We need a crop-spraying drone that we can sell to regional integrators. They put their own name on it and pass it to spraying contractors, so every machine must arrive the same and be easy to repair. It carries 10 litres. Fully loaded it should weigh under 30 kg and stay in the air for 8 minutes. Customers already own chargers for 44.4 V packs, so it runs on those. It flies rows by satellite and compass, holds its height over the crop and sees obstacles ahead. If one motor dies, it should still come down under control.

One person works from a van. Ready to fly, it may be 2.3 m across the turning blades. Folded, it gets 1.2 by 0.6 m of van floor and 850 mm of height. Folding, changing the battery and lifting the tank out must need no tools. It has to stand full on a 15 degree slope and take clumsy landings. We want up to 4 litres a minute, spread on both sides. At that rate the two sides should agree within a tenth, even in a 20 degree bank, and nothing may drip once spraying stops. It lives in dust, sun, pesticide and fertiliser and gets hosed down every evening, so IP65.

Plan for 3,000 a year. The parts made to our drawings, without motors, battery, electronics and pump, should cost under 220 dollars a machine, and I don't want a fortune tied up in tooling. How you make things and who supplies them is up to you.

The designer's answer:

**What the brief means in numbers**

1. **Load cases.** I budget 17.1 kg dry and 27.1 kg with liquid. Hover is designed at 44.5 N per rotor on six rotors. Full throttle lasts seconds and gives about 121 N, an estimate from 3 N m peak torque against about 1.1 in hover. For clumsy landings I assume 3 g: 27.1 × 9.81 × 3 ≈ 800 N, or 200 N per leg.

**Lift inside 2.3 metres**

2. **Six rotors, not four.** Four rotors with the same disc area need 610 × √1.5 = 747 mm propellers. They would fit, but losing one leaves no balanced set. With six, the opposite rotor is throttled back and four carry 27.1 × 9.81 / 4 = 66 N each. That takes about 1.6 N m, above the 1.3 N m continuous rating but below the 3 N m peak: enough to land, not to carry on.
3. **Rotor positions.** The nose rotor stands 712 mm from the centre, the tail rotor 692 mm, the side rotors 730 mm. The closest pair is 688 mm apart, so their 610 mm circles clear by 78 mm. The tips span 2 × (730 + 305) = 2,070 mm.
4. **Battery.** Hover takes 6 × 13.3 A, and with pump, heads and electronics about 85 A. Eight minutes use 85 × 8 / 60 = 11.3 Ah, so I buy a 16 Ah pack.

**Folding without hitting the floor or itself**

5. **Side arms swing flat.** Folded down, a 525 mm side arm would reach the ground. Instead the front arms lie at 464 mm height and swing back, while the rear arms lie at 518 mm and swing forward over them. Clips on the body hold them.
6. **Nose and tail arms drop.** Swung sideways by 90 degrees, the nose arm would put its rotor about 400 mm off the centreline, too far for 0.6 m of floor. Lift drives these arms toward their open stops. Folded, the tail pod clears a hard floor by 25 mm; with its rotor as far out as the nose rotor, it would clear by only 5 mm.
7. **One lock for six hinges.** A toggle clamp would add pins and springs that collect fertiliser. I split a 38 × 4 mm threaded shell lengthwise between root and sleeve, and one large nut runs over both halves. It frees the hinge after 6.5 turns and stays on the arm. Sleeve and nut are the same part six times, which helps the cost.
8. **Arm tubes.** Carbon tube, 30 × 27 mm. At full throttle the side hinge sees 121 × 0.525 = 63.5 N m; over the tube's 912 mm³ section modulus that is 70 MPa. The nylon hinge carries the same moment; its stress, creep and thread loosening must be worked out and tested before release.

**A body around a lift-out tank**

9. **Tank between two frames.** A tank slung underneath would need taller legs and could not lift out upward. This one rests on two beams and passes down between them, with the battery behind and the electronics in front. The liquid sits 57 mm ahead of the rotor centre. If the dry machine balances at that centre, emptying the tank shifts the balance by about 10 × 57 / 27.1 = 21 mm, which the rotors trim out.
10. **Two mouldings and two beams.** A single body would need a mould about 610 mm long, and cut carbon plates need many brackets. I use two glass-filled nylon frames joined by 30 × 40 × 2 mm aluminium box. At full thrust, ignoring the relief from weight, each beam carries 90 N m at the rear frame; over 2,946 mm³ that is 31 MPa.
11. **Tank in rotationally moulded HDPE.** It resists the chemicals, and its tool is cheaper than a blow mould at 3,000 a year. Spring fingers in the guides latch it.

**Legs and slope**

12. **Skids 456 mm apart.** Even with all the mass at the liquid's 530 mm height, it tips only past atan(228 / 530) = 23 degrees.
13. **Legs of 20 × 1.5 mm tube.** A crossbar ties each pair. Below it the foot stands 67 mm outboard, so 200 N gives 13.4 N m and 36 MPa.

**Equal spray, no drips**

14. **Two spinning-disc heads under the front side rotors.** A nozzle boom would have to fold as well. The heads are about 1.25 m apart, so a 20 degree bank makes 0.042 bar between them. A 1.8 mm orifice at each head drops about 1.7 bar at 2 L/min, which swamps that. Check valves at the heads and the tank outlet stop the drips.
15. **Pump.** A bought diaphragm pump, 5 L/min and 3.5 bar.

**Compass beside 85 amps**

16. **Twisted leads and a mast.** Straight battery leads 7.6 mm apart and 120 mm below the compass would make 2×10⁻⁷ × 85 × 0.0076 / 0.12² ≈ 9 µT. I twist them every 100 mm, set the terminals 21 mm apart and lift the receiver on a 55 mm mast. I estimate under 3 µT in hover, to be tested.
17. **Wiring.** Motor leads run inside the arms and pass the hinges with slack. Slit rubber bushes close the openings after the plugs are through. Pump, heads and power module have fused outlets. The motor leads have none, because a blown fuse would stop a rotor in flight. Two radars on the front crossbar watch the ground and the way ahead.

**Making it at 3,000 a year**

- Frames, hinges, arm clips, battery latch, leg fittings, mounts and spray stems: injection-moulded PA6-GF30. Precise holes are drilled or reamed in jigs.
- Tank guides and hose clips: moulded in unfilled PA6.
- Covers and corner caps: moulded ASA, for sun. Tank caps: moulded PP. Electronics deck: moulded PC-ABS.
- Lock nuts and tank caps: moulded plain, threads cut on a lathe, which avoids unscrewing moulds.
- Beams, legs, skids and crossbars: sawn, drilled, anodised. Nut bars in the beams: sawn and tapped.
- Partition, battery shelf and connector bracket: laser-cut aluminium; only the shelf is bent. Upper electronics plate: laser-cut ABS. Power board: etched FR4, varnished.
- Gasket and feet: moulded EPDM. Bushes and filler seals: die-cut EPDM. Blade holders: moulded TPU.
- Bought: power sets, propellers, carbon tubes, battery, pump, heads, valves, radars and avionics.

**Assembly and service**

1. Join frames and beams; add shelf, clips, guides, partition and battery connector.
2. Fit board, battery leads, deck and avionics.
3. Fit roots, sleeves, tubes, nuts, hose clips and motor pods, feeding each lead through.
4. Fit landing gear and radars, then pump, meter, stems and heads.
5. Close the bushes; fit compass and mast.
6. Fit corner caps and covers, lower the tank in, connect its hose and plug in the battery.
7. Fit the propellers last, with the battery switched off.

Arms, pods, legs and heads each come off with screws. The blade holders are for transport and come off before flight.

**Check against the brief**

- Payload 10 litres: the structure is sized for 10 kg; the tank's volume is to be measured on first mouldings.
- Take-off under 30 kg: 27.1 kg by budget, 2.9 kg under; to be weighed.
- 8 minutes: met by calculation, 11.3 of 16 Ah; to be flown.
- 44.4 V packs: met, 12 × 3.7 V; the customers' charger plugs are still to be matched.
- Satellite and compass guidance, height and obstacle sensing: equipment fitted; to be tested.
- Landing after a motor failure: thrust suffices by calculation, control is to be tested before release. Four rotors carry 66 N each and can give about 121 N, which leaves 121 − 66 = 55 N each for holding tilt. Yaw and tilt are coupled on four rotors. The flight controller is therefore bought with a mode that gives up heading, holds tilt and sink rate, and lands; the machine may turn on its way down, and how fast has to be tested.
- 2.3 m across: met, 2.07 m.
- Folded 1.2 × 0.6 m: met, about 1.06 × 0.51 m with the front blades pointing rearward. Height 850 mm: met, 755 mm.
- No tools for folding, battery or tank: met, with hand-turned nuts, spring latches and a push-in hose.
- 15 degree slope: met, 23 degrees.
- Clumsy landings: leg stresses are low when level, 36 MPa against about 240 at yield; the nylon seats and tees are to be worked out, and the battery shelf, once strengthened, and a landing on one skid need a drop test.
- 4 L/min: within the pump's rating; line losses to be measured. Sides within a tenth: not shown. The bank shifts the flow by 0.042 / (2 × 1.7) = 1.2%, but 0.09 mm between the orifices uses up the tenth; their tolerance and the valves' scatter must be fixed and measured. At 0.5 L/min per head a bank could shift the split by about 20%.
- No drips: valves fitted; to be tested.
- IP65 and chemicals: to be tested; the power sets, spray heads, flow meter, battery and its connector must be ordered to IP65, which their specifications lack.
- 3,000 a year: the processes suit it. 220 dollars: not costed. The rotomoulded tank, shared hinge parts, sawn tube and lathe-cut threads serve it and keep tooling down. Tooling, for 29 moulded shapes, isn't costed either; both need suppliers' prices before moulds are ordered.

Weak spots: the compass field rises during full-throttle bursts and depends on hand-twisted leads. At 350 A, 3 µT becomes 12; the flight controller must compensate for it or ride through on its gyros. The battery shelf relies on the pack's stiff case in a hard landing. Under an even 3 g load on hinged edges, its slotted middle sees 2.9 N m / 10.9 mm³ = 266 MPa, above its yield of about 195; it needs shorter slots or thicker sheet.

design.py (build123d, millimetres) builds the pieces and their assembly, and ends with product, the parts list, where each made piece names the folder of its shop programs. Its other words: bodies: what moves as one, the first standing still; joins: how the copies of a body hold; joints: a tree, each at 0 in the pose drawn; flexible: thin and springy; stops: copies that meet at the end of a range; followers: pushed along until they touch; order: each copy with the way it comes from, and how far; show: about six seconds of the product at work; limbs: a latch, tab or flap that bends as part of its piece; carries: the load of its use; yearly: how many are made in a year; spec: the ratings, loads, sizes and flows of such a product; drives: what moves each axis; tools: tool points with their payload; balances: it walks, flies, swims or balances; harnesses: wires and cables with their ends, holds and runs, cut to length. Part 1 of 4:

FILE: design.py
"""Six-rotor crop-spraying drone, 10 litres: x toward the nose, y to its left, z up from the floor."""
import functools
import math

from build123d import *


DRAFT = 0.6
SHUT_OFF = 4  # lean of an edge at which the halves of a mould shut on each other
WALL = 3
SKIN = 2.2
WALL_R, SKIN_R, ROOT_R = WALL / 2, SKIN / 2, 0.8  # in the inside corners of walls, of covers, and at the roots of ribs
M3_CLEAR, M4_CLEAR, M5_CLEAR, M6_CLEAR = 3.4, 4.5, 5.2, 6.4
PILOT_29, PILOT_42 = 2.3, 3.3  # for thread-forming screws 2.9 and 4.2
INSERT_D, INSERT_L = 4, 6

# Arms: hinge centre, heading, length to the rotor, fold
TUBE_D, TUBE_BORE = 30, 27
NOSE_ARM = ((324, 0, 500), 0, 388, 90)
FRONT_ARM = ((226, 132.5, 464), 77, 525, 100)
REAR_ARM = ((-130.5, 164.5, 518), 114, 525, 119)
TAIL_ARM = ((-278, 0, 500), 180, 414, 90)

# Hinge: x along the arm, z toward the side it folds to
PIVOT_OFF, PIVOT_D, LUG_R, LUG_T, LUG_PLAY, WASHER_T = 24, 6.1, 9, 4, 0.2, 1.6
SHANK, SHANK_L, END_SHANK_L, SHANK_R, SHANK_PLAY = 36, 38, 54, 5, 0.1
ROOT_BORE, ROOT_SCREW_X, ROOT_SCREW_Y = 28.4, -44, 7
STOP_Z, GUSSET_X = 44, -19.5
EAR_ROOM_X, EAR_ROOM_Z, HEEL_GAP = LUG_R + 1, 2, 0.3
LUG_POCKETS, LUG_POCKET_DEEP = [[(-8, 19.5), (-7.5, 24), (-15, 26), (-17, 19.5)], [(-7.4, 26), (-5.4, 29), (-10.6, 38), (-14.4, 28)], [(-3.8, 30.4), (-1, 31.2), (-1, 40), (-9.2, 40)], [(1, 31.2), (4.4, 30), (4.4, 40), (1, 40)]], 1.2
SOCKET_FLARE, WEDGE_Y, ROOT_BOLT, ROOT_BOLT_D = 25, 10, (-8, -10), 5.1
# One right-hand 60 degree stub thread on root, sleeve and nut; the nut has THREAD_PLAY on crest, core and each flank
THREAD_D, THREAD_CORE, THREAD_PITCH, THREAD_CREST, THREAD_PLAY, THREAD_X = 38, 35.2, 4, 1, 0.2, 14
ROOT_TURNS, SLEEVE_TURNS = range(4), range(2, 10)
SHELL_L, SLEEVE_L, TUBE_X, GLUE_GAP = 38, 62, 3, 0.1
NUT_L, NUT_D, NUT_TIP_D, NUT_RIBS = 52, 44, 41.5, 10
NUT_TURNS, NUT_OFF_TURNS = 6.5, 10.5  # until the hinge is free, and until the nut leaves the sleeve
NUT_BORE, NUT_GROOVE_D, NUT_GROOVE_W = THREAD_CORE + 2 * THREAD_PLAY, THREAD_D + 2 * THREAD_PLAY, THREAD_CREST + THREAD_PLAY
NUT_BORE_L, NUT_THREAD_L = 48.5, 43  # the nut is bored and threaded on the lathe, not unscrewed from its core
FORK_H, FORK_OUT, FORK_SIDE, MOUTH_DEEP, MOUTH_R = 44, 11, 37, 16, 3

# Body
HALF, FLOOR = 125, 442
TUB_X, TUB_RIM, TUB_KINK = 144, 520, 228
TUB_CHEEK, TUB_TIP, TUB_CHIN = (314, 72), (334, 0, 562), (280, 56, FLOOR)
GASKET_T, GASKET_GAP, COVER_LIP = 2.5, 2, 5
COVER_SHOULDER = (193, 59, 614)
FRONT_SCREWS = [(164, 118), (246, 101), (312, 40)]
WELL_D, BOSS_D = 6.4, 8
COVER_HOLE_D, COVER_WELL_D, WASHER_WELL_D = 3.9, 6.6, 7.8  # 0.9 of room round shank and head, for the shrinkage of cover and frame
TUB_RIBS_X = (172, 192, 222)
REAR_X, REAR_RIM, REAR_FLOOR, REAR_RAMP = -30, 548, 474, (-90, -138)
REAR_KINK, REAR_TAIL, REAR_LEAN = -165, (-254, 55), 14
REAR_COVER_H, REAR_COVER_IN = 22, 26
REAR_SCREWS = [(-50, 106), (-214, 46)]
WING_SCREW, WING_WELL = (-6, 3.5), [(u, v) for u in (-6, -16) for v in (-15.5, -6)]
NOSE_WEB_X, NOSE_RIB_Y, SPINE_Y, WINDOW_D = 275, 18, 19.5, 32
OUTER_GUSSETS_X, INNER_GUSSETS_X = (217, 225), (214, 221)
GILL_STEP, GILL_Z, GILL_PROUD = 7, (450, 492), 1.4
GRID_STEP, GRID_DEEP = (9.5, 7), 1.2
BULKHEAD_X, LEAD_HOLE, LEAD_HOLE_D, DRAIN = -138, (104.5, 492), 20, (-94, 106)
BAY_X, BAY_HALF = -144, 88
BAY_RAIL_X, BAY_RAIL_Y, BAY_PLAY = -142.6, 50, 0.3
BEAM_W, BEAM_H, BEAM_T, BEAM_Y, BEAM_Z, BEAM_IN, BEAM_PLAY = 30, 40, 2, 106, 486, 38, 0.1
NUT_BAR, BEAM_WINDOW = (30, 25.6, 8), (27.4, 37.4)
BOLT_IN, BOLT_PITCH_X, BOLT_PITCH_Z = 19.5, 21, 27
CELL_X, CELL_Y, RIB = (8.5, 20.5, 32.5), (95, 106, 117), 2.2
UNDER_CELLS = {1: [(3.4, 18), (20.2, 38.6)], -1: [(3.4, 38.6)]}
CLIP_W, CLIP_BASE, CLIP_HALF, CLIP_JAW, CLIP_T, CLIP_TAPER, CLIP_BARB, CLIP_GIVE = 13, 3, 22, 15.5, 2.9, 1, 1.8, 5
CAP_TOP, CAP_FLOOR, CAP_SCREW_Z, CAP_SCREWS = 517.5, 1.5, 506, [(-11, -10), (17, -7)]  # across the arm, seat along it
SHEET = 1.5
SHELF_Z, SHELF_X, SHELF_TOP = 432, (-118, -33), 506
PARTITION_Z, PARTITION_HALF, PARTITION_SCREWS = (510, 546), 118, (518, 538)
PARTITION_CORES = [(512, 5), (528, 13), (543, 3)]  # middle and height of the pockets in the screws' rib
PLUG_X, BRACKET_X, BRACKET_T, BRACKET_SCREW = -160, -188, 2, (-160, 62)
BRACKET_TOP, BATTERY_REAR, BATTERY_TOP, BATTERY_LUG = REAR_RIM + BRACKET_T, -181.5, 582, 2.5
LATCH_T, LATCH_W, LATCH_FOOT, LATCH_PLAY, LATCH_TOP, LATCH_SCREW = 2.3, 24, 3, 0.5, 600, (-178, 7)
PLUG_BODY, PLUG_PLAY, PLUG_PIN_D, PLUG_PIN_Y, PLUG_SCREW_Y = (18, 40), 0.7, 10, 9.5, 26
GUIDE_L, GUIDE_W, GUIDE_SHOE, GUIDE_PLAY, GUIDE_SCREWS = 108, 40, (-19, -9), 1.2, [(47, 13), (-47, -13)]
FINGER_L, FINGER_Z, FINGER_T = 41, (-7, 14), 3.5
CATCH_Z, CATCH_W, CATCH_DEEP, CATCH_HOLD, CATCH_LEAD = (0.5, 3.5), 10, 3, 30, 55

# Tank
TANK_X, TANK_WALL, TANK_R, FLARE, NECK_LIP, NECK_LAND = 74, 2.6, 8, 7, 3.2, 7
TANK_SEAT = BEAM_Z + BEAM_H / 2
WELL_X, WELL_L, WELL_HALF, WELL_Z, SUMP_Z = 43, 98, 77, 252, 238
RAIL_W, RAIL_Y, FLUTE_W, FLUTE_DEEP = 18, 81, 36, 4
NECK_D, NECK_PITCH, NECK_TILT, NECK_MOUTH = 86, 5, 25, (TANK_X, 104, 725)
RIDGE_START, CAP_BORE, GROOVE_END = -14, 1.4, -7.5
OUTLET_D, OUTLET_Z, G38 = 34, 218, 16.66  # G3/8 port
HANDLE_HALF, HANDLE_TOP, HANDLE_T = 46, 755, 23
CAP_H, CAP_CROWN, CAP_TURNS, SEAL_T, SEAL_SET = 21, 4, 3.5, 2, 1.7

# Landing gear
LEG_D, SKID_D, BAR_D, GEAR_WALL, TEE_WALL = 20, 18, 16, 1.5, 3
LEG_X, LEG_Y, LEG_RAKE, SKID_Y, SKID_Z, BAR_Z = (152, -74), 101.5, 32, 228, 14, 240
SKID_X, FOOT_D, FOOT_L = (-278, 292), 28, 70
SEAT_T, SEAT_DEEP, SEAT_L, SEAT_SCREWS = 4, 8, 42, [(24, -6.5), (24, 15.5), (38, -6.5)]
TEE_RUN, TEE_BRANCH, TEE_FLOOR, TEE_BOLT, SLIT, EAR_T = 40, 42, 17, 29, 1.6, 3.4
RADAR_OFF, RADAR_SHIFT, RADAR_W, RADAR_T, RADAR_TILT, RADAR_Y = 20, 24, 58, 22, 15, 100
CAMERA_X, CAMERA_HALF, CAMERA_DROP, CAMERA_SCREWS = 226, 25, 66, (238, 258)

# Power set: origin on the arm's axis under the rotor, x outward
POD_D, POD_BOTTOM, BELL_TOP, POD_TUBE_X, POD_CLAMP_X = 74, -24, 38, -46, -88
POD_SCREWS = [(x, y) for x in (-79, -67) for y in (-21.5, 21.5)]
HUB_T, HUB_LUG_T, BLADE_PITCH, BLADE_T, BRIDGE_T, PROP_D = 6, 3.6, 46, 6, 3, 610
BLADE_POST_D, BLADE_WASHER_T, WAVE_GAP, BRIDGE_SEAT = 10, 1, 0.7, 1
BLADE_Z = BELL_TOP + HUB_T + BLADE_WASHER_T + BLADE_T / 2
BRIDGE_Z = BLADE_Z + BLADE_T / 2 + BLADE_WASHER_T + WAVE_GAP
BLADE_L = (PROP_D - BLADE_PITCH) / 2
# Blade sections: distance from the pivot, chord, thickness, pitch angle, sweep
BLADE_ROWS = [(8, 20, 5, 0, 0), (24, 22, 5, 5, 0), (50, 34, 4.6, 17, 3), (85, 44, 4.2, 18, 5), (130, 42, 3.6, 14, 4), (180, 36, 3, 11, 3), (230, 28, 2.3, 9, 2), (265, 20, 1.7, 8, 2), (BLADE_L, 9, 1.2, 7, 4)]
HOLDER_X, HOLDER_T, HOLDER_HALF, HOLDER_BORE, HOLDER_RING, HOLDER_MOUTH = -240, 14, 58, 28.5, 7, 26

# Spray line
STEM_W, STEM_SCREW, HEAD_TOP, HEAD_TILT, HEAD_H, DISC_D = 20, 16, (-4, 0, -171), 22, 56, 80
HOSE_D, HOSE_DROP, HOSE_CLIPS, HOSE_CLIP_W = 8, 33, (148, 360), 7
PUMP_AT, PUMP_PORT_Y, PUMP_SCREWS = (181, 0, 416), -44, [(x, y) for x in (150, 212) for y in (-12, 22)]
METER_X, METER_SCREWS, TEE_X, INLET_X, INLET_REACH = 250, [(261, -28), (239, -60)], 295, 113, 28
PUMP_HALF, BARB_L, PUSH_IN, STUB_L, LINE_D, LINE_BORE = 38, 15, 21, 38, 12, 9  # 12 mm push-in fittings take 21 mm of tube
G18, ORIFICE_D, NOZZLE_VALVE_L = 9.73, 1.8, 22  # G1/8 port

# Electronics
BOARD_X, BOARD_Z, BOARD_L, BOARD_W, BOARD_T = 202, 457, 102, 132, 2
POSTS = [(x, y) for x in (-44, 44) for y in (-36, 36)]
SOCKET_X, SOCKET_Y = (-42, -30, -20, 20, 30, 42), 55
# The battery leads are twisted, their terminals stand close and their lugs toe in, so that the main current makes little field at the compass
TERMINAL_Y, TERMINAL_PITCH, TERMINAL_W, TERMINAL_H, TERMINAL_TOE = 15, 21, 18, 8, 15
TERMINALS = {"VBAT": (-TERMINAL_PITCH / 2, TERMINAL_Y), "GND": (TERMINAL_PITCH / 2, TERMINAL_Y)}
TWIST_PITCH, TWIST_R, UNTWISTED_L = 100, 3.8, 25
MOTOR_SOCKETS = (-30, 30, 42)
DECK_POST, PLATE_POST, DECK_W, DECK_T, DECK_SKIRT = 25, 40, 88, 2, 7
DECK_Z = BOARD_Z + BOARD_T + DECK_POST
PLATE_Z = DECK_Z + DECK_T + PLATE_POST
MAST_X, MAST_H, MAST_SCREW = 16, 55, 12
AERIAL, AERIAL_LEAN = (264, 42), 10
GROMMET_D, GROMMET_PANEL = 8, 1.5
GROMMETS = {"Pump": (159, 76), "Ground radar": (179, 75), "Obstacle radar": (160, -75), "Flow meter": (178, -75)}
PUMP_GROMMET_D, TUB_DRAIN, VENT_D, VENT_HOLES_R = 13, (204, 68), 6, 5.6
BUSH_T, BUSH_TIGHT, BUSH_SLIT = 3, 0.8, 0.1
# Where each lead passes its bush: across, up and bore
BUSH_HOLES = {"VBAT": (-6, 4, 6.6), "GND": (0, -4.5, 6.6), "rear": (6, 4, 7), "tail": (0, -4.5, 7), "nose": (0, 0, 7), "front": (0, 4, 7), "spray": (0, -6, 4.7)}
BUSH_LEADS = {"left beam": ("rear", "tail"), "right beam": ("rear", "VBAT", "GND"), "nose": ("nose",), "front arm": ("front", "spray")}

ADD, CUT, KEEP, ASIDE = Mode.ADD, Mode.SUBTRACT, Mode.INTERSECT, Mode.PRIVATE
SIDES = (1, -1)
X, Y, Z = Vector(1, 0, 0), Vector(0, 1, 0), Vector(0, 0, 1)


def tan(angle):
    return math.tan(math.radians(angle))


def polar(r, angle):
    return r * math.cos(math.radians(angle)), r * math.sin(math.radians(angle))


# ---------------------------------------------------------------- features

def rect(x0, x1, y0, y1):
    return [(x0, y0), (x1, y0), (x1, y1), (x0, y1)]


def square(w, h=None, x=0, y=0):
    h = h or w
    return rect(x - w / 2, x + w / 2, y - h / 2, y + h / 2)


def both(points):
    """The points of the left side, then those of the right, in order round an outline."""
    return [*points, *((x, -y) for x, y in reversed(points) if y)]


def facing(at, z0, z1):
    way = 1 if z1 > z0 else -1
    return Plane(at.origin + at.z_dir * z0, at.x_dir, at.z_dir * way), way


def inside_corners(part, feature=None, least=25):
    """The edges in which two faces meet in a hollow angle: all of them, or those that a feature has made."""
    seen, found = {}, ShapeList()
    for face in part.faces():
        for edge in (edge for wire in face.wires() for edge in wire.edges() if edge.length > 0.001):
            normal = face.normal_at(edge @ 0.5)
            other = seen.setdefault(edge, normal)
            if normal.get_angle(other) > least and normal.cross(other).dot(edge % 0.5) < 0:
                found.append(edge)
    return found.filter_by(lambda edge: not feature or any(solid.is_inside(edge @ 0.5, 0.001) for solid in feature.solids()))


def pads(outlines, z0, z1, at=Plane.XY, r=0, draft=0, mode=ADD):
    """Outlines with corners of radius r, sketched at z0 and extruded to z1; they narrow by the draft."""
    plane, way = facing(at, z0, z1)
    with BuildSketch(plane) as sketch:
        for outline in outlines:
            points = [(x, way * y) for x, y in outline]
            turn = sum(a[0] * b[1] - a[1] * b[0] for a, b in zip(points, points[1:] + points[:1]))
            Polygon(*(points if turn > 0 else points[::-1]), align=None)
        if r:
            fillet(sketch.vertices(), r)
    return extrude(sketch.sketch, abs(z1 - z0), taper=draft, mode=mode)


def pad(outline, *sizes, **how):
    return pads([outline], *sizes, **how)


def pockets(outlines, z0, z1, at=Plane.XY, r=WALL_R, floor=ROOT_R, draft=1, mode=CUT):
    """Cored pockets from z0 to z1, with the radius r in their corners and a smaller one round their floors."""
    way = facing(at, z0, z1)[0].z_dir
    cores = pads(outlines, z0, z1, at, r, draft, ASIDE).solids()
    add([core.fillet(floor, core.faces().sort_by(Axis(at.origin, way))[-1].edges()) for core in cores], mode=mode)


def slab(outline, width, at=Plane.XY, r=0, draft=DRAFT, mode=ADD):
    """An outline extruded to both sides of a parting plane."""
    for side in SIDES:
        pad(outline, 0, side * width / 2, at, r, draft, mode)


def web(outline, at, thick):
    """An upright rib with this outline on its middle plane; it thins upward by the least draft."""
    along, up = zip(*outline)
    with BuildPart() as rib:
        pad(rect(min(along) - 2, max(along) + 2, -thick / 2, thick / 2), min(up), max(up), Plane(at.origin, at.x_dir, Z), draft=0.5)
        pad(outline, -thick, thick, at, mode=KEEP)
    add(rib.part)


def pegs(spots, d, z0, z1, at=Plane.XY, draft=0, mode=ADD):
    """Round bosses or holes of diameter d at z0; they narrow toward z1 by the draft, or widen if it is negative."""
    plane, way = facing(at, z0, z1)
    high = abs(z1 - z0)
    places = [Plane(plane.from_local_coords((x, way * y, 0)), plane.x_dir, plane.z_dir) for x, y in spots]
    made = [Solid.make_cone(d / 2, d / 2 - high * tan(draft), high, p) if draft else Solid.make_cylinder(d / 2, high, p) for p in places]
    return Compound(made) if mode == ASIDE else add(made, mode=mode)


def peg(d, *sizes, **how):
    return pegs([(0, 0)], d, *sizes, **how)


def turned(profile, at=Plane.XY, mode=ADD):
    """A profile of (radius, height) revolved about the plane's normal."""
    with BuildSketch(Plane(at.origin, at.x_dir, -at.y_dir)) as sketch:
        Polygon(*profile, align=None)
    return revolve(sketch.sketch, Axis(at.origin, at.z_dir), mode=mode)


def helical(section, pitch, first, last, at=Plane.XY, mode=ADD):
    """A thread's ridge or groove: a section of (radius, height) wound right-handed from one number of turns to another, a turn at a time."""
    face = Face(Wire.make_polygon([(r, 0, z) for r, z in section]))
    for k in range(math.ceil(last - first)):
        start = first + k
        path = Edge.make_helix(pitch, min(1, last - start) * pitch, section[0][0])
        add(Location(at) * Pos(0, 0, start * pitch) * Rot(0, 0, 360 * start) * Solid.sweep(face, Wire([path]), is_frenet=True), mode=mode, clean=False)


def faceted(facets, inside, wall=0, mirrored=True):
    """The body round a point that flat facets of three corners each enclose, less a wall."""
    body = Solid.make_box(900, 900, 900, Plane(Vector(inside) - Vector(450, 450, 450)))
    seen = []
    for side in SIDES if mirrored else (1,):
        for corners in facets:
            a, b, c = (Vector(x, side * y, z) for x, y, z in corners)
            out = (b - a).cross(c - a).normalized()
            out = out if out.dot(a - Vector(inside)) > 0 else -out
            if all((out - other).length > 1e-6 for other in seen):
                seen.append(out)
                body = body.split(Plane(a - out * wall, z_dir=out), Keep.BOTTOM)
    return body


def lean(high):
    return high * tan(DRAFT)


def level(z):
    return (0, 0, z), (1, 0, z), (0, 1, z)


def upright(a, b):
    return (*a, 0), (*b, 0), (*a, 1)


# ---------------------------------------------------------------- datums

def arm_plane(arm, side=1):
    """At the hinge centre: x along the arm, z up."""
    (x, y, z), heading = arm[:2]
    return Plane((x, side * y, z), (*polar(1, side * heading), 0), Z)


def hinge_plane(arm, side=1):
    """At the hinge centre: x along the arm, z toward the side that it folds to."""
    at = arm_plane(arm, side)
    fold = {FRONT_ARM: at.y_dir * side, REAR_ARM: at.y_dir * -side}.get(arm, -Z)
    return Plane(at.origin, at.x_dir, fold)


def socket_plane(arm, side=1):
    """At the hinge centre: z along the arm, x toward the side that it folds to."""
    at = hinge_plane(arm, side)
    return Plane(at.origin, at.z_dir, at.x_dir)


def plan(arm, side, points):
    """Points given along a side arm and toward its fold, as x and y."""
    at = hinge_plane(arm, side)
    return [tuple(at.origin + at.x_dir * u + at.z_dir * v)[:2] for u, v in points]


def folded_y(arm, x):
    """Where a folded left arm passes x."""
    at = hinge_plane(arm)
    c, s = polar(1, arm[3])
    way = at.x_dir * c + at.z_dir * s
    start = at.origin + (at.z_dir * (1 - c) + at.x_dir * s) * PIVOT_OFF
    return start.Y + way.Y * (x - start.X) / way.X


def clip_centre(arm, x):
    """Where a folded arm lies in its clip: outward from the body's side, and up from the beam's middle."""
    return folded_y(arm, x) - HALF, arm[0][2] - BEAM_Z


def rim_z(x):
    return TUB_RIM + max(x - TUB_KINK, 0) * (TUB_TIP[2] - TUB_RIM) / (TUB_TIP[0] - TUB_KINK)


def neck_plane(side):
    x, y, z = NECK_MOUTH
    return Plane((x, side * y, z), X, (0, *polar(1, 90 - side * NECK_TILT)))


def leg_run(side):
    return Vector(-LEG_RAKE, side * (SKID_Y - LEG_Y), SKID_Z - FLOOR)


def leg_point(x, side, z):
    return Vector(x, side * LEG_Y, FLOOR) + leg_run(side) * ((FLOOR - z) / (FLOOR - SKID_Z))


def seat_plane(side):
    """At the top of a leg: z down the leg, x outward."""
    down = leg_run(side).normalized()
    return Plane((0, 0, 0), X.cross(down) * side, down)


def socket_name(side, x):
    return f"J{3 + 6 * SIDES.index(side) + SOCKET_X.index(x)}"


FORK_HOLES = ((0, PIVOT_OFF), PIVOT_D), (ROOT_BOLT, ROOT_BOLT_D)
FRAME_ENDS = ((TUB_X, 1), (REAR_X, -1))
CLIP_X = [x + way * BOLT_IN for x, way in FRAME_ENDS]
BEAM_BOLTS = [square(BOLT_PITCH_X, BOLT_PITCH_Z, x, BEAM_Z) for x in CLIP_X]
TUB_PLAN = both([(TUB_X, HALF), (TUB_KINK, HALF), TUB_CHEEK, TUB_TIP[:2]])
LEG_L = round(leg_run(1).length - SEAT_DEEP - TEE_FLOOR, 1)
BAR_L = round(2 * (leg_point(0, 1, BAR_Z).Y - TEE_FLOOR) - 0.2, 1)
SKID_ANGLE = X.get_angle(-leg_run(1))
BAR_ANGLE = Y.get_angle(leg_run(1))
HEAD_PLANE = Plane(HEAD_TOP).rotated((0, HEAD_TILT, 0))


# ---------------------------------------------------------------- hinges

THREAD_PLANE = Plane.YZ.offset(THREAD_X)


def thread_section(d, width):
    """The lock thread's form, with a flat of this width at the diameter d."""
    foot = THREAD_CORE / 2 - 0.3
    return both([(foot, width / 2 + (d / 2 - foot) * tan(30)), (d / 2, width / 2)])


def thread_ridge(first, last):
    helical(thread_section(THREAD_D, THREAD_CREST), THREAD_PITCH, first, last, THREAD_PLANE)


def flared(u):
    """How far a side root reaches toward the fold, at u along the arm."""
    return SHANK / 2 + lean(u) + (u + SHANK_L) * tan(SOCKET_FLARE)


def ear_room():
    """The room between a root's lugs for the sleeve's ears; its floor leans, where the mould's halves meet in the bore."""
    half = SHANK / 2 - LUG_T + 0.1
    room = pad(rect(-half, half, -WALL, STOP_Z - LUG_T), EAR_ROOM_X, -EAR_ROOM_X, Plane.YZ, 2, DRAFT, ASIDE)
    return split(room, Plane((0, 0, EAR_ROOM_Z), Y, (tan(SHUT_OFF), 0, 1)), mode=ASIDE)


def hinge_root(length, stop, drilled):
    """Square shank, two pivot lugs and the fixed half of the threaded shell; at nose and tail a bridge between the lugs stops the fold."""
    r, bore, core = SHANK / 2, SHANK - 2 * LUG_T, THREAD_CORE / 2
    rest = PIVOT_OFF - core
    with BuildPart() as root:
        turned([(TUBE_D / 2, 0), (r - 0.1, 0), (r - 0.1, THREAD_X - 2.4), (r + 3, THREAD_X - 2.2), (r + 3, THREAD_X - 0.03), (core, THREAD_X), (core, SHELL_L - 5),
                (core - 0.6, SHELL_L), (TUBE_D / 2 + 0.36, SHELL_L), (TUBE_D / 2, TUBE_X + 1)], Plane.YZ)
        for k in ROOT_TURNS:
            thread_ridge(k + 0.47, k + 1.03)
        pad([(0, -0.1), (SHELL_L + 1, -0.6), (SHELL_L + 1, SHANK), (0, SHANK)], -SHANK, SHANK, Plane.XZ, mode=CUT)
        pad(square(SHANK), 0, -length, Plane.YZ, SHANK_R, DRAFT)
        chamfer(root.faces().sort_by(Axis.X)[0].edges(), 0.8)
        with BuildPart():
            pegs([(0, PIVOT_OFF)], 2 * LUG_R, -SHANK, SHANK, Plane.XZ)
            pad(rect(-LUG_R, 0, r - SHANK_R - 1, PIVOT_OFF), -SHANK, SHANK, Plane.XZ)
            if stop:
                pad([(GUSSET_X, r - SHANK_R - 1), (0, r - SHANK_R - 1), (0, PIVOT_OFF), (rest, PIVOT_OFF), (rest, STOP_Z - 0.1), (0, STOP_Z), (-11, STOP_Z - 0.2), (GUSSET_X, r + 1)], -SHANK, SHANK, Plane.XZ)
                pad(rect(-bore / 2 - 0.1, bore / 2 + 0.1, 2, STOP_Z - LUG_T), GUSSET_X - 1, -LUG_R - 1, Plane.YZ, 2, DRAFT, CUT)
            pad(both([(x, r - lean(abs(x))) for x in (-24, 0, 24)]), 0, STOP_Z + 1, mode=KEEP)
        pad(square(ROOT_BORE), -length, -WALL, Plane.YZ, 2, DRAFT, CUT)
        peg(bore - 1.4, 0.5, -WALL - 1, Plane.YZ, 2, CUT)
        if stop:  # ribs that take the three screws
            pads([square(6.1, 8, y, z) for y, z in ((ROOT_SCREW_Y, -11.6), (-ROOT_SCREW_Y, -11.6), (0, 11.6))], -WALL, 3 - length, Plane.YZ, 1, 0.5)
            for side in SIDES:
                pads(LUG_POCKETS, side * (r + 0.1), side * (r - LUG_POCKET_DEEP), Plane.XZ, 0.6, 2, CUT)
        else:  # two wedges bear on the socket's flared wall
            with BuildPart():
                pad([(-LUG_R, r - 2), (-LUG_R, flared(-LUG_R)), (1 - length, flared(1 - length)), (1 - length, r - 2)], -SHANK, SHANK, Plane.XZ)
                pads([square(3.4, SHANK, side * WEDGE_Y, PIVOT_OFF) for side in SIDES], -LUG_R, -length, Plane.YZ, draft=DRAFT, mode=KEEP)
        add(ear_room(), mode=CUT)
        if drilled:
            pegs([(0, PIVOT_OFF)], PIVOT_D, -SHANK, SHANK, Plane.XZ, mode=CUT)
        if drilled and stop:
            pegs(both([(ROOT_SCREW_X, ROOT_SCREW_Y)]), PILOT_29, 0, -SHANK, mode=CUT)
            pegs([(ROOT_SCREW_X, 0)], PILOT_29, 0, SHANK, mode=CUT)
        elif drilled:
            pegs([ROOT_BOLT], ROOT_BOLT_D, -SHANK, SHANK, Plane.XZ, mode=CUT)
    return root.part


def make_side_root(drilled=True):
    return hinge_root(SHANK_L, False, drilled)


def make_end_root(drilled=True):
    return hinge_root(END_SHANK_L, True, drilled)


def heel(z):
    """A point of the sleeve's leaning end face, which stands clear of the root."""
    return HEEL_GAP + (THREAD_CORE / 2 - z) * tan(SHUT_OFF), z


def make_arm_sleeve(drilled=True):
    """Bonded on the tube: the swinging half of the threaded shell, with two pivot ears."""
    r, bore, ring = THREAD_CORE / 2, (TUBE_D + GLUE_GAP) / 2, SHELL_L + 0.6
    ear_y = SHANK / 2 - LUG_T - LUG_PLAY
    with BuildPart() as sleeve:
        turned([(0, 0), (r, 0), (r, SLEEVE_L - 5), (r - 0.6, SLEEVE_L), (0, SLEEVE_L)], Plane.YZ)
        thread_ridge(SLEEVE_TURNS.start - 0.25, SLEEVE_TURNS.stop - 0.25)
        pad([(-1, -25), (ring + 0.5, -25), (ring, 0), heel(0), heel(25), (-1, 25)], -SHANK, SHANK, Plane.XZ, mode=CUT)
        for side in SIDES:
            with BuildPart():
                pegs([(0, PIVOT_OFF)], 2 * LUG_R, -SHANK, SHANK, Plane.XZ)
                pad([heel(0), (THREAD_X - 2, 9), (LUG_R - 0.3, PIVOT_OFF + 2), heel(25)], -SHANK, SHANK, Plane.XZ)
                pad(rect(-20, 20, side * (ear_y - LUG_T - 0.2), side * (ear_y + 0.1)), 8, SHANK, draft=DRAFT, mode=KEEP)
        turned([(0, -1), (TUBE_BORE / 2, -1), (TUBE_BORE / 2, TUBE_X - 0.05), (bore, TUBE_X), (bore, ring + 1), (bore + 0.25, SLEEVE_L - 0.5), (bore + 0.75, SLEEVE_L), (0, SLEEVE_L)], Plane.YZ, CUT)
        if drilled:
            pegs([(0, PIVOT_OFF)], PIVOT_D, -SHANK, SHANK, Plane.XZ, mode=CUT)
    return sleeve.part


def make_lock_nut(threaded=True):
    with BuildPart() as nut:
        turned([(0, 0), (NUT_D / 2 + 1.5, 0), (NUT_D / 2 + 1.4, 4), (NUT_D / 2, 6), (NUT_D / 2 - 0.4, NUT_L - 14), (NUT_TIP_D / 2 + 0.2, NUT_L - 12), (NUT_TIP_D / 2, NUT_L - 2), (NUT_TIP_D / 2 - 2, NUT_L), (0, NUT_L)])
        pegs([polar(NUT_D / 2 - 2.4, 360 * k / NUT_RIBS) for k in range(NUT_RIBS)], 7, 3, NUT_L - 16, draft=1)
        turned([(0, 0), (THREAD_D / 2 + 0.6, 0), (NUT_BORE / 2 - 0.15, 1.6), (NUT_BORE / 2 - 0.6, NUT_L - 3), (TUBE_D / 2 + 0.4, NUT_L - 3), (TUBE_D / 2 + 0.3, NUT_L), (0, NUT_L)], mode=CUT)
        if threaded:
            peg(NUT_BORE, 0, NUT_BORE_L, mode=CUT)
            last = NUT_THREAD_L / THREAD_PITCH
            helical(thread_section(NUT_GROOVE_D, NUT_GROOVE_W), THREAD_PITCH, last % 1 - 2, last, mode=CUT)
    return nut.part


def clip(arm, x, rim, drilled):
    """A ribbed horn on the body's side whose tapered jaws spring over a folded arm; either alone holds 13 N at the pod."""
    cx, cy = clip_centre(arm, x)
    up = math.copysign(1, cy)
    horn = [(1, -up * 20), (9, -up * 20), (20, up * 4), (cx - 12, cy - up * 6), (cx - 8, cy + up * 12), (18, up * 24), (1, up * 20)]
    pocket = [(2, -up * 17.6), (7.4, -up * 17.6), (18, up * 5.8), (cx - 13, cy - up * 3.6), (cx - 13, cy + up * 5), (19, up * 21.4), (2, up * 17.7)]
    gap = TUBE_D / 2 - CLIP_BARB
    with BuildPart() as part:
        slab(horn, CLIP_W, r=2)
        for side in SIDES:
            pad(pocket, side * CLIP_W / 2, side * 1.2, draft=1, mode=CUT)
        for side in SIDES:
            pegs([(cx - CLIP_TAPER, cy)], 2 * (CLIP_JAW + CLIP_T), 0, side * CLIP_W / 2, draft=DRAFT)
            lip = [(1, 0.4), (9.4, 0), (18.4, 4.4), (17.4, 6.8), (9.4, 3), (1, 3)]
            slab([(cx + u, cy + side * (gap + v)) for u, v in lip], CLIP_W)
        mouth = [(cx + u, cy + side * (gap + v)) for side in SIDES for u, v in [(0, 0.1), (9.8, 0.1), (22.4, 6)][::side]]
        for side in SIDES:
            pegs([(cx, cy)], 2 * CLIP_JAW, 0, side * CLIP_W, draft=-DRAFT, mode=CUT)
            pad(mouth, side * CLIP_W / 2, 0, draft=DRAFT, mode=CUT)
        slab([*both([(CLIP_BASE + 0.1, CLIP_HALF)]), *((-lean(rim - BEAM_Z - y), y) for y in (-CLIP_HALF, CLIP_HALF))], 34)
        fillet(inside_corners(part.part).filter_by_position(Axis.X, 0, cx), ROOT_R)
        if drilled:
            pegs(square(BOLT_PITCH_Z, BOLT_PITCH_X), M4_CLEAR, -1, CLIP_BASE + 1, Plane.YZ, mode=CUT)
    return part.part


def make_front_clip(drilled=True):
    return clip(REAR_ARM, CLIP_X[0], TUB_RIM, drilled)


def make_rear_clip(drilled=True):
    return clip(FRONT_ARM, CLIP_X[1], REAR_RIM, drilled)


# ---------------------------------------------------------------- frames

def above_rim(lift=0):
    """All that lies over the tub's rim, which rises toward the nose."""
    return pad([(0, TUB_RIM + lift), (TUB_KINK, TUB_RIM + lift), (500, rim_z(500) + lift), (500, 800), (0, 800)], -400, 400, Plane.XZ, mode=ASIDE)


def tub_body(wall=0):
    kink, cheek = (TUB_KINK, HALF, TUB_RIM), (*TUB_CHEEK, rim_z(TUB_CHEEK[0]))
    corner, inward = (TUB_X, HALF, TUB_RIM), lean(TUB_RIM - FLOOR)
    return faceted([level(FLOOR), level(600), (kink, cheek, TUB_CHIN), (cheek, TUB_TIP, TUB_CHIN),
                    (kink, corner, (TUB_X, HALF - inward, FLOOR)), ((TUB_X, 0, TUB_RIM), corner, (TUB_X + (inward if wall else 0), 0, FLOOR))], (220, 0, 500), wall)


def shank_socket(arm, out=30, mode=CUT):
    """For the nose or tail root."""
    return pad(square(SHANK + 2 * (SHANK_PLAY + lean(out))), out, -END_SHANK_L - SHANK_PLAY, socket_plane(arm), SHANK_R / 2, DRAFT, mode)


def side_socket(arm, deep, side=1, out=30, grow=0, mode=CUT):
    """For a side root, whose wedges fill it; it flares toward the fold, so that its core draws square to the body"""
    sections = []
    for u in (-deep, out):
        half = SHANK / 2 + SHANK_PLAY + lean(u) + grow
        reach = flared(u) + SHANK_PLAY + grow
        with BuildSketch(socket_plane(arm, side).offset(u), mode=ASIDE) as section:
            with Locations(((reach - half) / 2, 0)):
                RectangleRounded(reach + half, 2 * half, SHANK_R / 2)
        sections.append(section.sketch)
    return loft(sections, ruled=True, mode=mode)


def lead_window(arm, deep, side=1, mode=CUT):
    """The cable hole in a socket's floor; it narrows inward, so that a bush pushed through it stays against the root's tail."""
    return peg(WINDOW_D, -deep, -deep - 5, socket_plane(arm, side), 91 - FRONT_ARM[1], mode)


def fork_mouth(arm, deep):
    """Opens a side socket toward the fold."""
    half = SHANK / 2 + SHANK_PLAY + lean(30) + 0.05
    with BuildPart() as mouth:
        pad(rect(10, 45, -half, half), 30, -deep, socket_plane(arm), draft=DRAFT)
        split(bisect_by=Plane.ZX.offset(HALF + 0.2))
        floor = mouth.faces().sort_by_distance(hinge_plane(arm).from_local_coords((-deep, 0, PIVOT_OFF)))[0]
        fillet(floor.edges().filter_by(lambda edge: abs(edge.center().Z - arm[0][2]) > SHANK / 3), MOUTH_R)
    add(mouth.part, mode=CUT)


def jig_holes(arm, bolts):
    """A fork's reamed holes for the pivot and the root's second bolt, and the screw holes through a beam socket."""
    for spot, d in FORK_HOLES:
        pegs(plan(arm, 1, [spot]), d, arm[0][2] - FORK_H / 2 - 1, arm[0][2] + FORK_H / 2 + 1, mode=CUT)
    pegs(bolts, M4_CLEAR, -HALF - 1, 3 - BAY_HALF, Plane.XZ, mode=CUT)


def beam_socket(x, way, seat_x):
    """The beam's pocket with its cable window, the ribbed underside that takes a leg seat, and the rib grid on the flank."""
    slack, top = 2 * (BEAM_PLAY + lean(BEAM_IN)), BEAM_Z - BEAM_H / 2 - WALL - 0.3
    screws = [(seat_x + u, LEG_Y + v) for u, v in SEAT_SCREWS]
    with BuildPart() as hollows:
        pockets([rect(x + way * u0, x + way * u1, BEAM_Y + side * RIB / 2, BEAM_Y + side * BEAM_W / 2) for u0, u1 in UNDER_CELLS[way] for side in SIDES], FLOOR, top, draft=DRAFT, mode=ADD)
        pads([square(7.6, 13.6, u, y + math.copysign(3, y - BEAM_Y)) for u, y in screws], top + 1, FLOOR, r=3, draft=DRAFT, mode=CUT)
        pad(square(BEAM_W + slack, BEAM_H + slack, BEAM_Y, BEAM_Z), x, x + way * BEAM_IN, Plane.YZ, 1.5, DRAFT)
        pad(square(*BEAM_WINDOW, BEAM_Y, BEAM_Z), x + way * BEAM_IN, x + way * (BEAM_IN + 4.5), Plane.YZ, 2, DRAFT)
        pegs(screws, PILOT_42 + 0.2, FLOOR, top - 0.5, draft=DRAFT)
        along, up = GRID_STEP
        grid = [square(along - 1.6, up - 1.6, x + way * (1.5 + (i + 0.5) * along), FLOOR + 1.2 + (k + 0.5) * up) for i in range(4) for k in range(3)]
        pads(grid, -HALF, GRID_DEEP + 0.8 - HALF, Plane.XZ, 0.8, 2)
    add(hollows.part, mode=CUT)


def end_socket(arm):
    """Socket, cable hole and screw holes for the nose or tail root, cored out from below."""
    at = arm_plane(arm)
    with BuildPart() as hollows:
        shank_socket(arm, mode=ADD)
        lead_window(arm, END_SHANK_L, mode=ADD)
        pad(rect(-END_SHANK_L, 10, -SHANK / 2 - 0.4, SHANK / 2 + 0.4), FLOOR - 1 - at.origin.Z, -FORK_H / 2 + 0.5, at, 2, DRAFT)
        pegs(both([(ROOT_SCREW_X, ROOT_SCREW_Y)]), M3_CLEAR, 0, FORK_H / 2 + 1, at)
        pegs([(ROOT_SCREW_X, 0)], M3_CLEAR, 0, -FORK_H / 2 - 1, at)
    add(hollows.part, mode=CUT)


def insert_hole(spot, top, deep):
    at = Plane((*spot, top))
    turned([(0, 0), (INSERT_D / 2, 0), (INSERT_D / 2, -INSERT_L - 1), (INSERT_D / 2 - deep * tan(DRAFT), -deep), (0, -deep)], at)


def vent_holes(at, deep, mode):
    """The seat of an umbrella valve, and four holes under its umbrella."""
    peg(VENT_D, 0, deep, at, mode=mode)
    pegs([polar(VENT_HOLES_R, a) for a in range(45, 360, 90)], 2, 0, deep, at, mode=mode)


def boss_top(x):
    return round(rim_z(x + 6) + GASKET_GAP + 1)


def make_front_frame(drilled=True):
    """The electronics tub, with sockets for both beams and the nose root, and a fork for each front arm."""
    top, nose, back, roof = TUB_RIM - 3, arm_plane(NOSE_ARM), -SHANK_L - WALL - 0.5, FLOOR + FORK_H
    with BuildPart() as frame:
        add(tub_body() - above_rim())
        split(bisect_by=Plane.ZX)
        with BuildPart(mode=CUT):  # the room inside, less what stands in it
            add(tub_body(WALL))
            fillet(edges(), WALL_R + 0.5)
            pad(rect(-END_SHANK_L - WALL - 1, 30, -FORK_H / 2 - 0.4, FORK_H / 2 + 0.4), FLOOR - nose.origin.Z, FORK_H / 2 - 0.5, nose, 2, DRAFT, CUT)
            pad(rect(TUB_X - 5, TUB_X + BEAM_IN + WALL + 0.7, BAY_HALF - 1, HALF + 5), FLOOR, top, r=2, draft=DRAFT, mode=CUT)
            pad(square(3.6, 2 * HALF, NOSE_WEB_X), FLOOR, TUB_RIM - 0.5, draft=0.5, mode=CUT)  # carries the nose arm's moment to the cheeks
        with BuildPart():  # ties the nose socket's roof to the front wall
            web([(NOSE_WEB_X, TUB_RIM), (330, TUB_RIM + 32), (330, TUB_RIM - 1), (NOSE_WEB_X, TUB_RIM - 1)], Plane.XZ.offset(-NOSE_RIB_Y), WALL)
            add(tub_body(1), mode=KEEP)
        with BuildPart():
            fork = [(FORK_OUT, -22.2), (FORK_OUT, FORK_SIDE), (-20, FORK_SIDE), (back, 20.4), (back - 6, -22.2)]
            socket = [(0, -22.2), (0, 39.4), (back, 20.4), (back, -22.2)]
            add(pad(plan(FRONT_ARM, 1, fork), FLOOR + FORK_H + 0.5, FLOOR, r=1.5, draft=DRAFT, mode=ASIDE) - tub_body(2))
            add(pad(plan(FRONT_ARM, 1, socket), FLOOR, FLOOR + FORK_H + 0.5, r=1.5, draft=DRAFT, mode=ASIDE) & tub_body(2.5))
            split(bisect_by=Plane((0, BAY_HALF, FLOOR + FORK_H), X, (0, tan(DRAFT), 1)), keep=Keep.BOTTOM)
        with BuildPart():  # gussets on the fork's roof, under the corner cap
            pads([square(3.4, 32, x, roof + 14) for x in OUTER_GUSSETS_X], 12 - HALF, -HALF - 18, Plane.XZ, draft=DRAFT)
            split(bisect_by=Plane((0, HALF + 16, roof), X, (0, -1.7, -1)))
            add(tub_body(2), mode=CUT)
        with BuildPart():  # and their counterparts inside the wall
            for x in INNER_GUSSETS_X:
                web([(98, roof - 1), (HALF, roof - 1), (HALF, top), (HALF - 6, top)], Plane.YZ.offset(x), WALL)
            add(tub_body(1), mode=KEEP)
        fillet(inside_corners(frame.part), WALL_R)
        pegs([(LEG_X[0] + SEAT_SCREWS[2][0], LEG_Y + SEAT_SCREWS[2][1])], 9.6, FLOOR, FLOOR + 23, draft=DRAFT)
        with BuildPart():  # gills on the cheek
            cheek = Plane(TUB_CHIN, (*polar(1, 142.6), 0), Z)
            pads([rect(k * GILL_STEP - 2, k * GILL_STEP + 2, -15, 0) for k in (1, 2, 3)], GILL_Z[1] - FLOOR + 3, GILL_Z[0] - FLOOR, cheek, draft=1)
            add(tub_body(-GILL_PROUD), mode=KEEP)
            add(tub_body(1), mode=CUT)
        with BuildPart():  # cover bosses, tied to the leaning wall
            for (x, y), heading in zip(FRONT_SCREWS[1:], (55, 14)):
                boss = Plane((x, y, 0), (*polar(1, heading), 0), Z)
                peg(BOSS_D, boss_top(x), FLOOR + 42, boss, draft=-DRAFT)
                pad(rect(0, 22, -1.4, 1.4), FLOOR + 42, boss_top(x) - 6, boss, draft=DRAFT)
            add(tub_body(1), mode=KEEP)
            pegs(FRONT_SCREWS[:1], BOSS_D - 0.8, boss_top(TUB_X), top - 1, draft=-1)
        for v, u in CAP_SCREWS:  # cones that draw with the fork's core
            add(peg(WELL_D, -CAP_FLOOR, -8, cap_screw_plane(1, v, u), FRONT_ARM[1] - 91, ASIDE) - tub_body(2))
        side_socket(FRONT_ARM, SHANK_L + SHANK_PLAY)
        lead_window(FRONT_ARM, SHANK_L)
        fork_mouth(FRONT_ARM, MOUTH_DEEP + 4)
        end_socket(NOSE_ARM)
        with BuildPart(mode=CUT):
            for spot, deep in zip(FRONT_SCREWS, (12, 29, 23)):
                insert_hole(spot, boss_top(spot[0]), deep)
            cells = [square(12.2 - RIB, 11.2 - RIB, TUB_X + u, y) for u in CELL_X for y in CELL_Y[:2]]
            cells += [square(12.6, 11.2 - RIB, FRONT_SCREWS[0][0] + side * 10.2, CELL_Y[2]) for side in SIDES]
            pockets(cells, top + WALL_R + 0.5, BEAM_Z + BEAM_H / 2 + WALL + 0.3, mode=ADD)
        beam_socket(TUB_X, 1, LEG_X[0])
        if drilled:
            jig_holes(FRONT_ARM, BEAM_BOLTS[0])
            for v, u in CAP_SCREWS:
                peg(PILOT_29, 0, -10.5, cap_screw_plane(1, v, u), mode=CUT)
        mirror(about=Plane.XZ)
        with BuildPart() as ribs:  # floor ribs and bosses
            pads([square(RIB, 120, x) for x in TUB_RIBS_X] + [rect(TUB_X + 2, x, y - RIB / 2, y + RIB / 2) for x, y in both([(NOSE_WEB_X, 51), (268, 0)])], FLOOR + 1, FLOOR + 10, draft=1)
            pegs([(BOARD_X + x, y) for x, y in POSTS], BOSS_D, BOARD_Z, FLOOR + 1, draft=-1)
            pegs(PUMP_SCREWS + METER_SCREWS + [(x, 0) for x in CAMERA_SCREWS], BOSS_D, FLOOR + 13, FLOOR + 1, draft=-1)
        fillet(inside_corners(frame.part, ribs.part), ROOT_R)
        with BuildPart(mode=CUT):
            for x, y in POSTS:
                insert_hole((BOARD_X + x, y), BOARD_Z, 12)
            pegs(PUMP_SCREWS, PILOT_42 + 0.1, FLOOR, FLOOR + 11, draft=DRAFT)
            pegs(METER_SCREWS + [(x, 0) for x in CAMERA_SCREWS], PILOT_29, FLOOR, FLOOR + 11, draft=DRAFT)
            for lead, spot in GROMMETS.items():
                d = PUMP_GROMMET_D if lead == "Pump" else GROMMET_D
                pegs([spot], d, FLOOR, FLOOR + WALL)
                pegs([spot], d + 7, FLOOR + WALL, FLOOR + GROMMET_PANEL, draft=10)
            for spot in both([TUB_DRAIN]):
                vent_holes(Plane((*spot, FLOOR)), WALL, ADD)
            pegs([AERIAL], M6_CLEAR, FLOOR, FLOOR + WALL)
    return frame.part


def cap_screw_plane(side, v, u):
    return Plane((*plan(FRONT_ARM, side, [(u, v)])[0], CAP_SCREW_Z), Z, arm_plane(FRONT_ARM, side).x_dir)


def rear_body(wall=0):
    (x, y), inward, front = REAR_TAIL, lean(REAR_RIM - FLOOR), (REAR_X, HALF, REAR_RIM)
    kink, corner, foot = (REAR_KINK, HALF, REAR_RIM), (x, y, REAR_RIM), (x + REAR_LEAN, y - REAR_LEAN, REAR_FLOOR)
    body = faceted([level(400), level(REAR_RIM + 2 * wall), (kink, corner, foot), (corner, foot, (x, 0, REAR_RIM)),
                    (kink, front, (REAR_X, HALF - inward, FLOOR)), ((REAR_X, 0, REAR_RIM), front, (REAR_X - (inward if wall else 0), 0, FLOOR))], (-140, 0, 500), wall)
    under = [(0, FLOOR + wall), (REAR_RAMP[0] + wall / 3, FLOOR + wall), (REAR_RAMP[1] + wall / 3, REAR_FLOOR + wall), (-300, REAR_FLOOR + wall), (-300, 300), (0, 300)]
    return body - pad(under, -200, 200, Plane.XZ, mode=ASIDE)


def rear_screws():
    return [(x, side * y) for side in SIDES for x, y in REAR_SCREWS + plan(REAR_ARM, 1, [WING_SCREW])]


def partition_holes(side=1, mode=ADD):
    return pegs([(side * BEAM_Y, z) for z in PARTITION_SCREWS], PILOT_29 + 0.1, REAR_X, REAR_X - 10, Plane.YZ, DRAFT, mode)

def make_rear_frame(drilled=True):
    """Battery bay, sockets for both beams and the tail root, and a ribbed wing with a fork for each rear arm."""
    tail, arm_z = arm_plane(TAIL_ARM), REAR_ARM[0][2]
    socket_top = BEAM_Z + BEAM_H / 2 + WALL + 0.5
    with BuildPart() as frame:
        add(rear_body())
        split(bisect_by=Plane.ZX)
        with BuildPart(mode=CUT):  # the room inside, less what stands in it
            add(rear_body(WALL))
            pad(rect(BAY_X - WALL - 0.5, 0, -BAY_HALF - WALL, BAY_HALF + WALL), FLOOR, REAR_RIM + 9, r=6, draft=DRAFT, mode=CUT)
            pad(rect(-END_SHANK_L - WALL - 0.2, 30, -SPINE_Y, SPINE_Y), REAR_FLOOR - tail.origin.Z, FORK_H / 2 - 0.5, tail, 0, DRAFT, CUT)
            pad(rect(REAR_X - BEAM_IN - 2, 0, BAY_HALF - 5, HALF + 5), FLOOR, socket_top, mode=CUT)
            pad(square(4.6, 44, REAR_X - BEAM_IN - 1.4, BEAM_Y), FLOOR, REAR_RIM - 2, draft=DRAFT, mode=CUT)
            pads([square(3, 44, REAR_SCREWS[0][0], BEAM_Y), square(8, 6.6, REAR_X - 5, BEAM_Y)], socket_top - 1, REAR_RIM - 2, draft=0.5, mode=CUT)
            pad(square(4, 44, BULKHEAD_X, BEAM_Y), REAR_FLOOR - 2, REAR_RIM - 2, draft=0.5, mode=CUT)  # carries the wing's moment to the bay
            pegs([*REAR_SCREWS, BRACKET_SCREW], BOSS_D - 0.6, REAR_RIM + 1, REAR_FLOOR, draft=-DRAFT, mode=CUT)
            pad(square(16, 3, BRACKET_SCREW[0] + 8, BRACKET_SCREW[1]), REAR_FLOOR, REAR_RIM - 2, draft=DRAFT, mode=CUT)
            pads([square(RIB, 260, x) for x in (-176, -200)], REAR_FLOOR + 1, REAR_FLOOR + 11, draft=1, mode=CUT)
        pad(rect(BAY_X - 0.5, 0, -BAY_HALF, BAY_HALF), FLOOR, REAR_RIM + 1, r=3, draft=DRAFT, mode=CUT)
        with BuildPart():  # carries the tail arm's moment from the socket to the bay
            web([(-260, REAR_FLOOR + 1), (BAY_X - 2, REAR_FLOOR + 1), (BAY_X - 2, 500), (-172, 500), (-246, REAR_RIM - 2), (-260, REAR_RIM - 2)], Plane.XZ.offset(-SPINE_Y), 3.5)
            add(rear_body(1), mode=KEEP)
        with BuildPart():  # the socket reaches out to the hinge, and is cut back underneath for the root's lugs
            pad(square(FORK_H + 0.2), -38, -2, socket_plane(TAIL_ARM), 6, DRAFT)
            pad([(-40, -30), (0, -30), (0, 3), (GUSSET_X - 1, 11.5), (GUSSET_X - 1, FORK_H / 2 - 0.5), (-40, FORK_H / 2 - 0.5)], -30, 30, Plane(tail.origin, tail.x_dir, tail.y_dir), mode=KEEP)
            add(rear_body(1), mode=CUT)
        wing = [(FORK_OUT, -21.9), (FORK_OUT, FORK_SIDE - 0.4), (-62, FORK_SIDE + 0.5), (-35.6, -21.6)]
        pad(plan(REAR_ARM, 1, wing), REAR_RIM, arm_z - FORK_H / 2, r=1, draft=DRAFT)
        fillet(inside_corners(frame.part), WALL_R)
        with BuildPart():  # a plumb rail with a lead-in guides the battery down onto its plug
            pad(rect(BAY_RAIL_Y - 4, BAY_RAIL_Y + 4, REAR_FLOOR + 1, REAR_RIM - 1), BAY_X - 1, BAY_RAIL_X, Plane.YZ, 2, 10)
            split(bisect_by=Plane((BAY_RAIL_X, 0, REAR_RIM - 6), Y, (-1, 0, -0.2)))
        side_socket(REAR_ARM, SHANK_L + 20)
        fork_mouth(REAR_ARM, MOUTH_DEEP)
        end_socket(TAIL_ARM)
        with BuildPart(mode=CUT):
            pockets([plan(REAR_ARM, 1, [(-19, 29.8), (-19, 33.8), (-58, 34.2), (-49.6, 15.4)])], REAR_RIM, arm_z - FORK_H / 2 + WALL, draft=DRAFT, mode=ADD)
            cells = [rect(-11, 8, 18.4, 33.6), rect(-64, -13.2, 18.8, 34.4), square(20 - RIB, 19 - RIB, *(sum(c) / 4 for c in zip(*WING_WELL)))]
            for v, rows in zip((-15.5, -6, 3.5, 13), (3, 4, 4, 5)):
                cells += [square(10 - RIB, 9.5 - RIB, 4 - 10 * k, v) for k in range(rows) if (4 - 10 * k, v) not in (WING_SCREW, *WING_WELL)] + [square(20 - RIB, 9.5 - RIB, -1 - 10 * rows, v)]
            pockets([plan(REAR_ARM, 1, cell) for cell in cells], REAR_RIM, arm_z + FORK_H / 2, r=1, mode=ADD)
            split(bisect_by=Plane((0, HALF - 0.3, REAR_RIM), X, (0, 1, tan(DRAFT))))
        with BuildPart(mode=CUT):
            partition_holes()
            pads([square(2.6, high, BEAM_Y, z) for z, high in PARTITION_CORES], REAR_X, REAR_X - 6.5, Plane.YZ, 0.8, 1)
            pegs([DRAIN], 4, FLOOR, FLOOR + 12, draft=-1)
            for spot, deep in zip([*rear_screws()[:3], BRACKET_SCREW], (38, 36, 9, 36)):
                insert_hole(spot, REAR_RIM, deep)
            pegs([BRACKET_SCREW, REAR_SCREWS[1]], 5, REAR_FLOOR, REAR_RIM - 39, draft=1)
        beam_socket(REAR_X, -1, LEG_X[1])
        if drilled:
            jig_holes(REAR_ARM, BEAM_BOLTS[1])
            pegs([LEAD_HOLE], LEAD_HOLE_D, BULKHEAD_X + 3, BULKHEAD_X - 3, Plane.YZ, mode=CUT)
        mirror(about=Plane.XZ)
    return frame.part


BEAM_X = (REAR_X - BEAM_IN, TUB_X + BEAM_IN)


def make_side_beam():
    with BuildPart() as beam:
        pad(square(BEAM_W, BEAM_H), *BEAM_X, Plane.YZ, 2.5)
        pad(square(BEAM_W - 2 * BEAM_T, BEAM_H - 2 * BEAM_T), *BEAM_X, Plane.YZ, 0.5, mode=CUT)
        pegs([(x, z - BEAM_Z) for bolts in BEAM_BOLTS for x, z in bolts], M4_CLEAR, -BEAM_W, BEAM_W, Plane.XZ, mode=CUT)
        pegs([(WELL_X + x, z) for x, z in GUIDE_SCREWS], 5, 0, BEAM_W, Plane.XZ, mode=CUT)  # M3 blind rivet nuts
    return beam.part


def make_nut_bar():
    """Lies in a beam's end, so that the screws from both sides clamp through solid metal."""
    length, width, thick = NUT_BAR
    with BuildPart() as bar:
        Box(length, width, thick)
        pegs([(side * BOLT_PITCH_X / 2, 0) for side in SIDES], 4, -width, width, Plane.XZ, mode=CUT)  # M4
    return bar.part


def lead_bush(name):
    """A rubber plug for a beam's end or a socket's window. Slit to each hole, it goes round the leads once their plugs are through, and the squeeze shuts the slits."""
    side = -1 if name == "right beam" else 1
    with BuildPart() as plug:
        if name.endswith("beam"):
            pad(square(BEAM_W - 2 * BEAM_T + BUSH_TIGHT, BEAM_H - 2 * BEAM_T + BUSH_TIGHT), 0, BUSH_T, r=1)
        else:
            peg(WINDOW_D + BUSH_TIGHT / 2, 0, BUSH_T)
        for x, y, bore in map(BUSH_HOLES.get, BUSH_LEADS[name]):
            pegs([(side * x, y)], bore, 0, BUSH_T, mode=CUT)
            pad(square(BUSH_SLIT, BEAM_H, side * x, y + math.copysign(BEAM_H / 2, y)), 0, BUSH_T, mode=CUT)
    return plug.part


def make_left_beam_bush():
    return lead_bush("left beam")


def make_right_beam_bush():
    return lead_bush("right beam")


def make_nose_bush():
    return lead_bush("nose")


def make_front_arm_bush():
    return lead_bush("front arm")


GUIDE_FACE, FINGER_WINDOW = BEAM_Y - BEAM_W / 2 - RAIL_Y - GUIDE_PLAY, rect(2 - FINGER_L, CATCH_W, FINGER_Z[0] - 1.5, BEAM_H)


def make_tank_guide():
    """A shoe in which the tank's rail runs with room for the moulding's scatter, and a spring finger whose nose drops into the rail's notch; it lets go at about 55 N."""
    face, rail = GUIDE_FACE, GUIDE_FACE + GUIDE_PLAY

    def notch(wall):
        half = RAIL_W / 2 + wall / 3
        pad([(x, z) for z, x in both([(face - wall, half), (face - wall + 6, half + 9)])], -BEAM_H, BEAM_H, Plane.XZ, mode=CUT)

    with BuildPart() as guide:
        pad(square(GUIDE_L, BEAM_H - 1), 0, 4, r=4, draft=2)
        pad(rect(-GUIDE_W / 2, GUIDE_W / 2, *GUIDE_SHOE), 0, rail + 2, r=3, draft=2)
        notch(0)
        with BuildPart(mode=CUT):
            pad(square(GUIDE_W - 2 * WALL, 4, 0, sum(GUIDE_SHOE) / 2), 0, face, r=1, draft=2)
            notch(WALL)
        pad(FINGER_WINDOW, 0, 4, draft=SHUT_OFF, mode=CUT)
        with BuildPart():
            pad(rect(-FINGER_L - 2, CATCH_W / 2 + 0.5, *FINGER_Z), 0, face, r=1, draft=2)
            pad([(2 - FINGER_L, 0), (2 - FINGER_L + 4 * tan(SHUT_OFF), 4), (4 - FINGER_L, face - FINGER_T), (CATCH_W, face - FINGER_T), (CATCH_W, 0)], -BEAM_H, BEAM_H, Plane.XZ, mode=CUT)
        with BuildPart():
            tip, rise = rail + CATCH_DEEP, CATCH_DEEP + GUIDE_PLAY + 0.2
            pad([(CATCH_Z[0], tip), (CATCH_Z[1], tip), (CATCH_Z[1] + rise * tan(CATCH_LEAD), tip - rise), (CATCH_Z[0] - rise * tan(CATCH_HOLD), tip - rise)], -CATCH_W, CATCH_W, Plane.YZ)
            pad(square(CATCH_W, BEAM_H), face - 1, rail + CATCH_DEEP + 1, draft=2, mode=KEEP)
        pad(square(CATCH_W - 5, 4, 0, CATCH_Z[1] - 1), 0, rail, r=1, draft=2, mode=CUT)
        pegs(GUIDE_SCREWS, M3_CLEAR, 0, 4, mode=CUT)
        pegs(GUIDE_SCREWS, 8.6, 0, 0.8, mode=CUT)
    return guide.part


# ---------------------------------------------------------------- sheet metal

def partition_flat():
    (z0, z1), middle = PARTITION_Z, sum(PARTITION_Z) / 2
    with BuildSketch() as flat:
        RectangleRounded(2 * PARTITION_HALF, z1 - z0, 3)
        with GridLocations(54, 15, 3, 2):
            SlotOverall(30, 7, mode=CUT)
        with Locations([(side * BEAM_Y, z - middle) for side in SIDES for z in PARTITION_SCREWS]):
            Circle(M3_CLEAR / 2, mode=CUT)
    return flat.sketch


def make_partition():
    with BuildPart() as plate:
        extrude(partition_flat(), SHEET)
    return plate.part


SHELF_HALF, SHELF_SLOT = 87.3, (56, 9)
SHELF_NECK = CLIP_X[1] - 18
SHELF_SIDE = [(SHELF_X[1], -1), (SHELF_X[1], SHELF_TOP - SHELF_Z), (SHELF_NECK, SHELF_TOP - SHELF_Z), (SHELF_X[0], 24), (SHELF_X[0], -1)]
SHELF_SLOTS = [(sum(SHELF_X) / 2, y) for y in range(-60, 61, 20)]


def make_battery_shelf():
    with BuildPart() as shelf:
        pad(rect(-SHELF_HALF, SHELF_HALF, 0, 100), *SHELF_X, Plane.YZ, 2 * SHEET)
        pad(rect(SHEET - SHELF_HALF, SHELF_HALF - SHEET, SHEET, 110), *SHELF_X, Plane.YZ, SHEET, mode=CUT)
        pad(SHELF_SIDE, -HALF, HALF, Plane.XZ, mode=KEEP)
        pegs([(x, z - SHELF_Z) for x, z in BEAM_BOLTS[1]], M4_CLEAR, -HALF, HALF, Plane.XZ, mode=CUT)
        with BuildSketch():
            with Locations(SHELF_SLOTS):
                SlotOverall(*SHELF_SLOT)
        extrude(amount=SHEET, mode=CUT)
    return shelf.part


BRACKET_HALF, BRACKET_FRONT = 84, BAY_X - 1
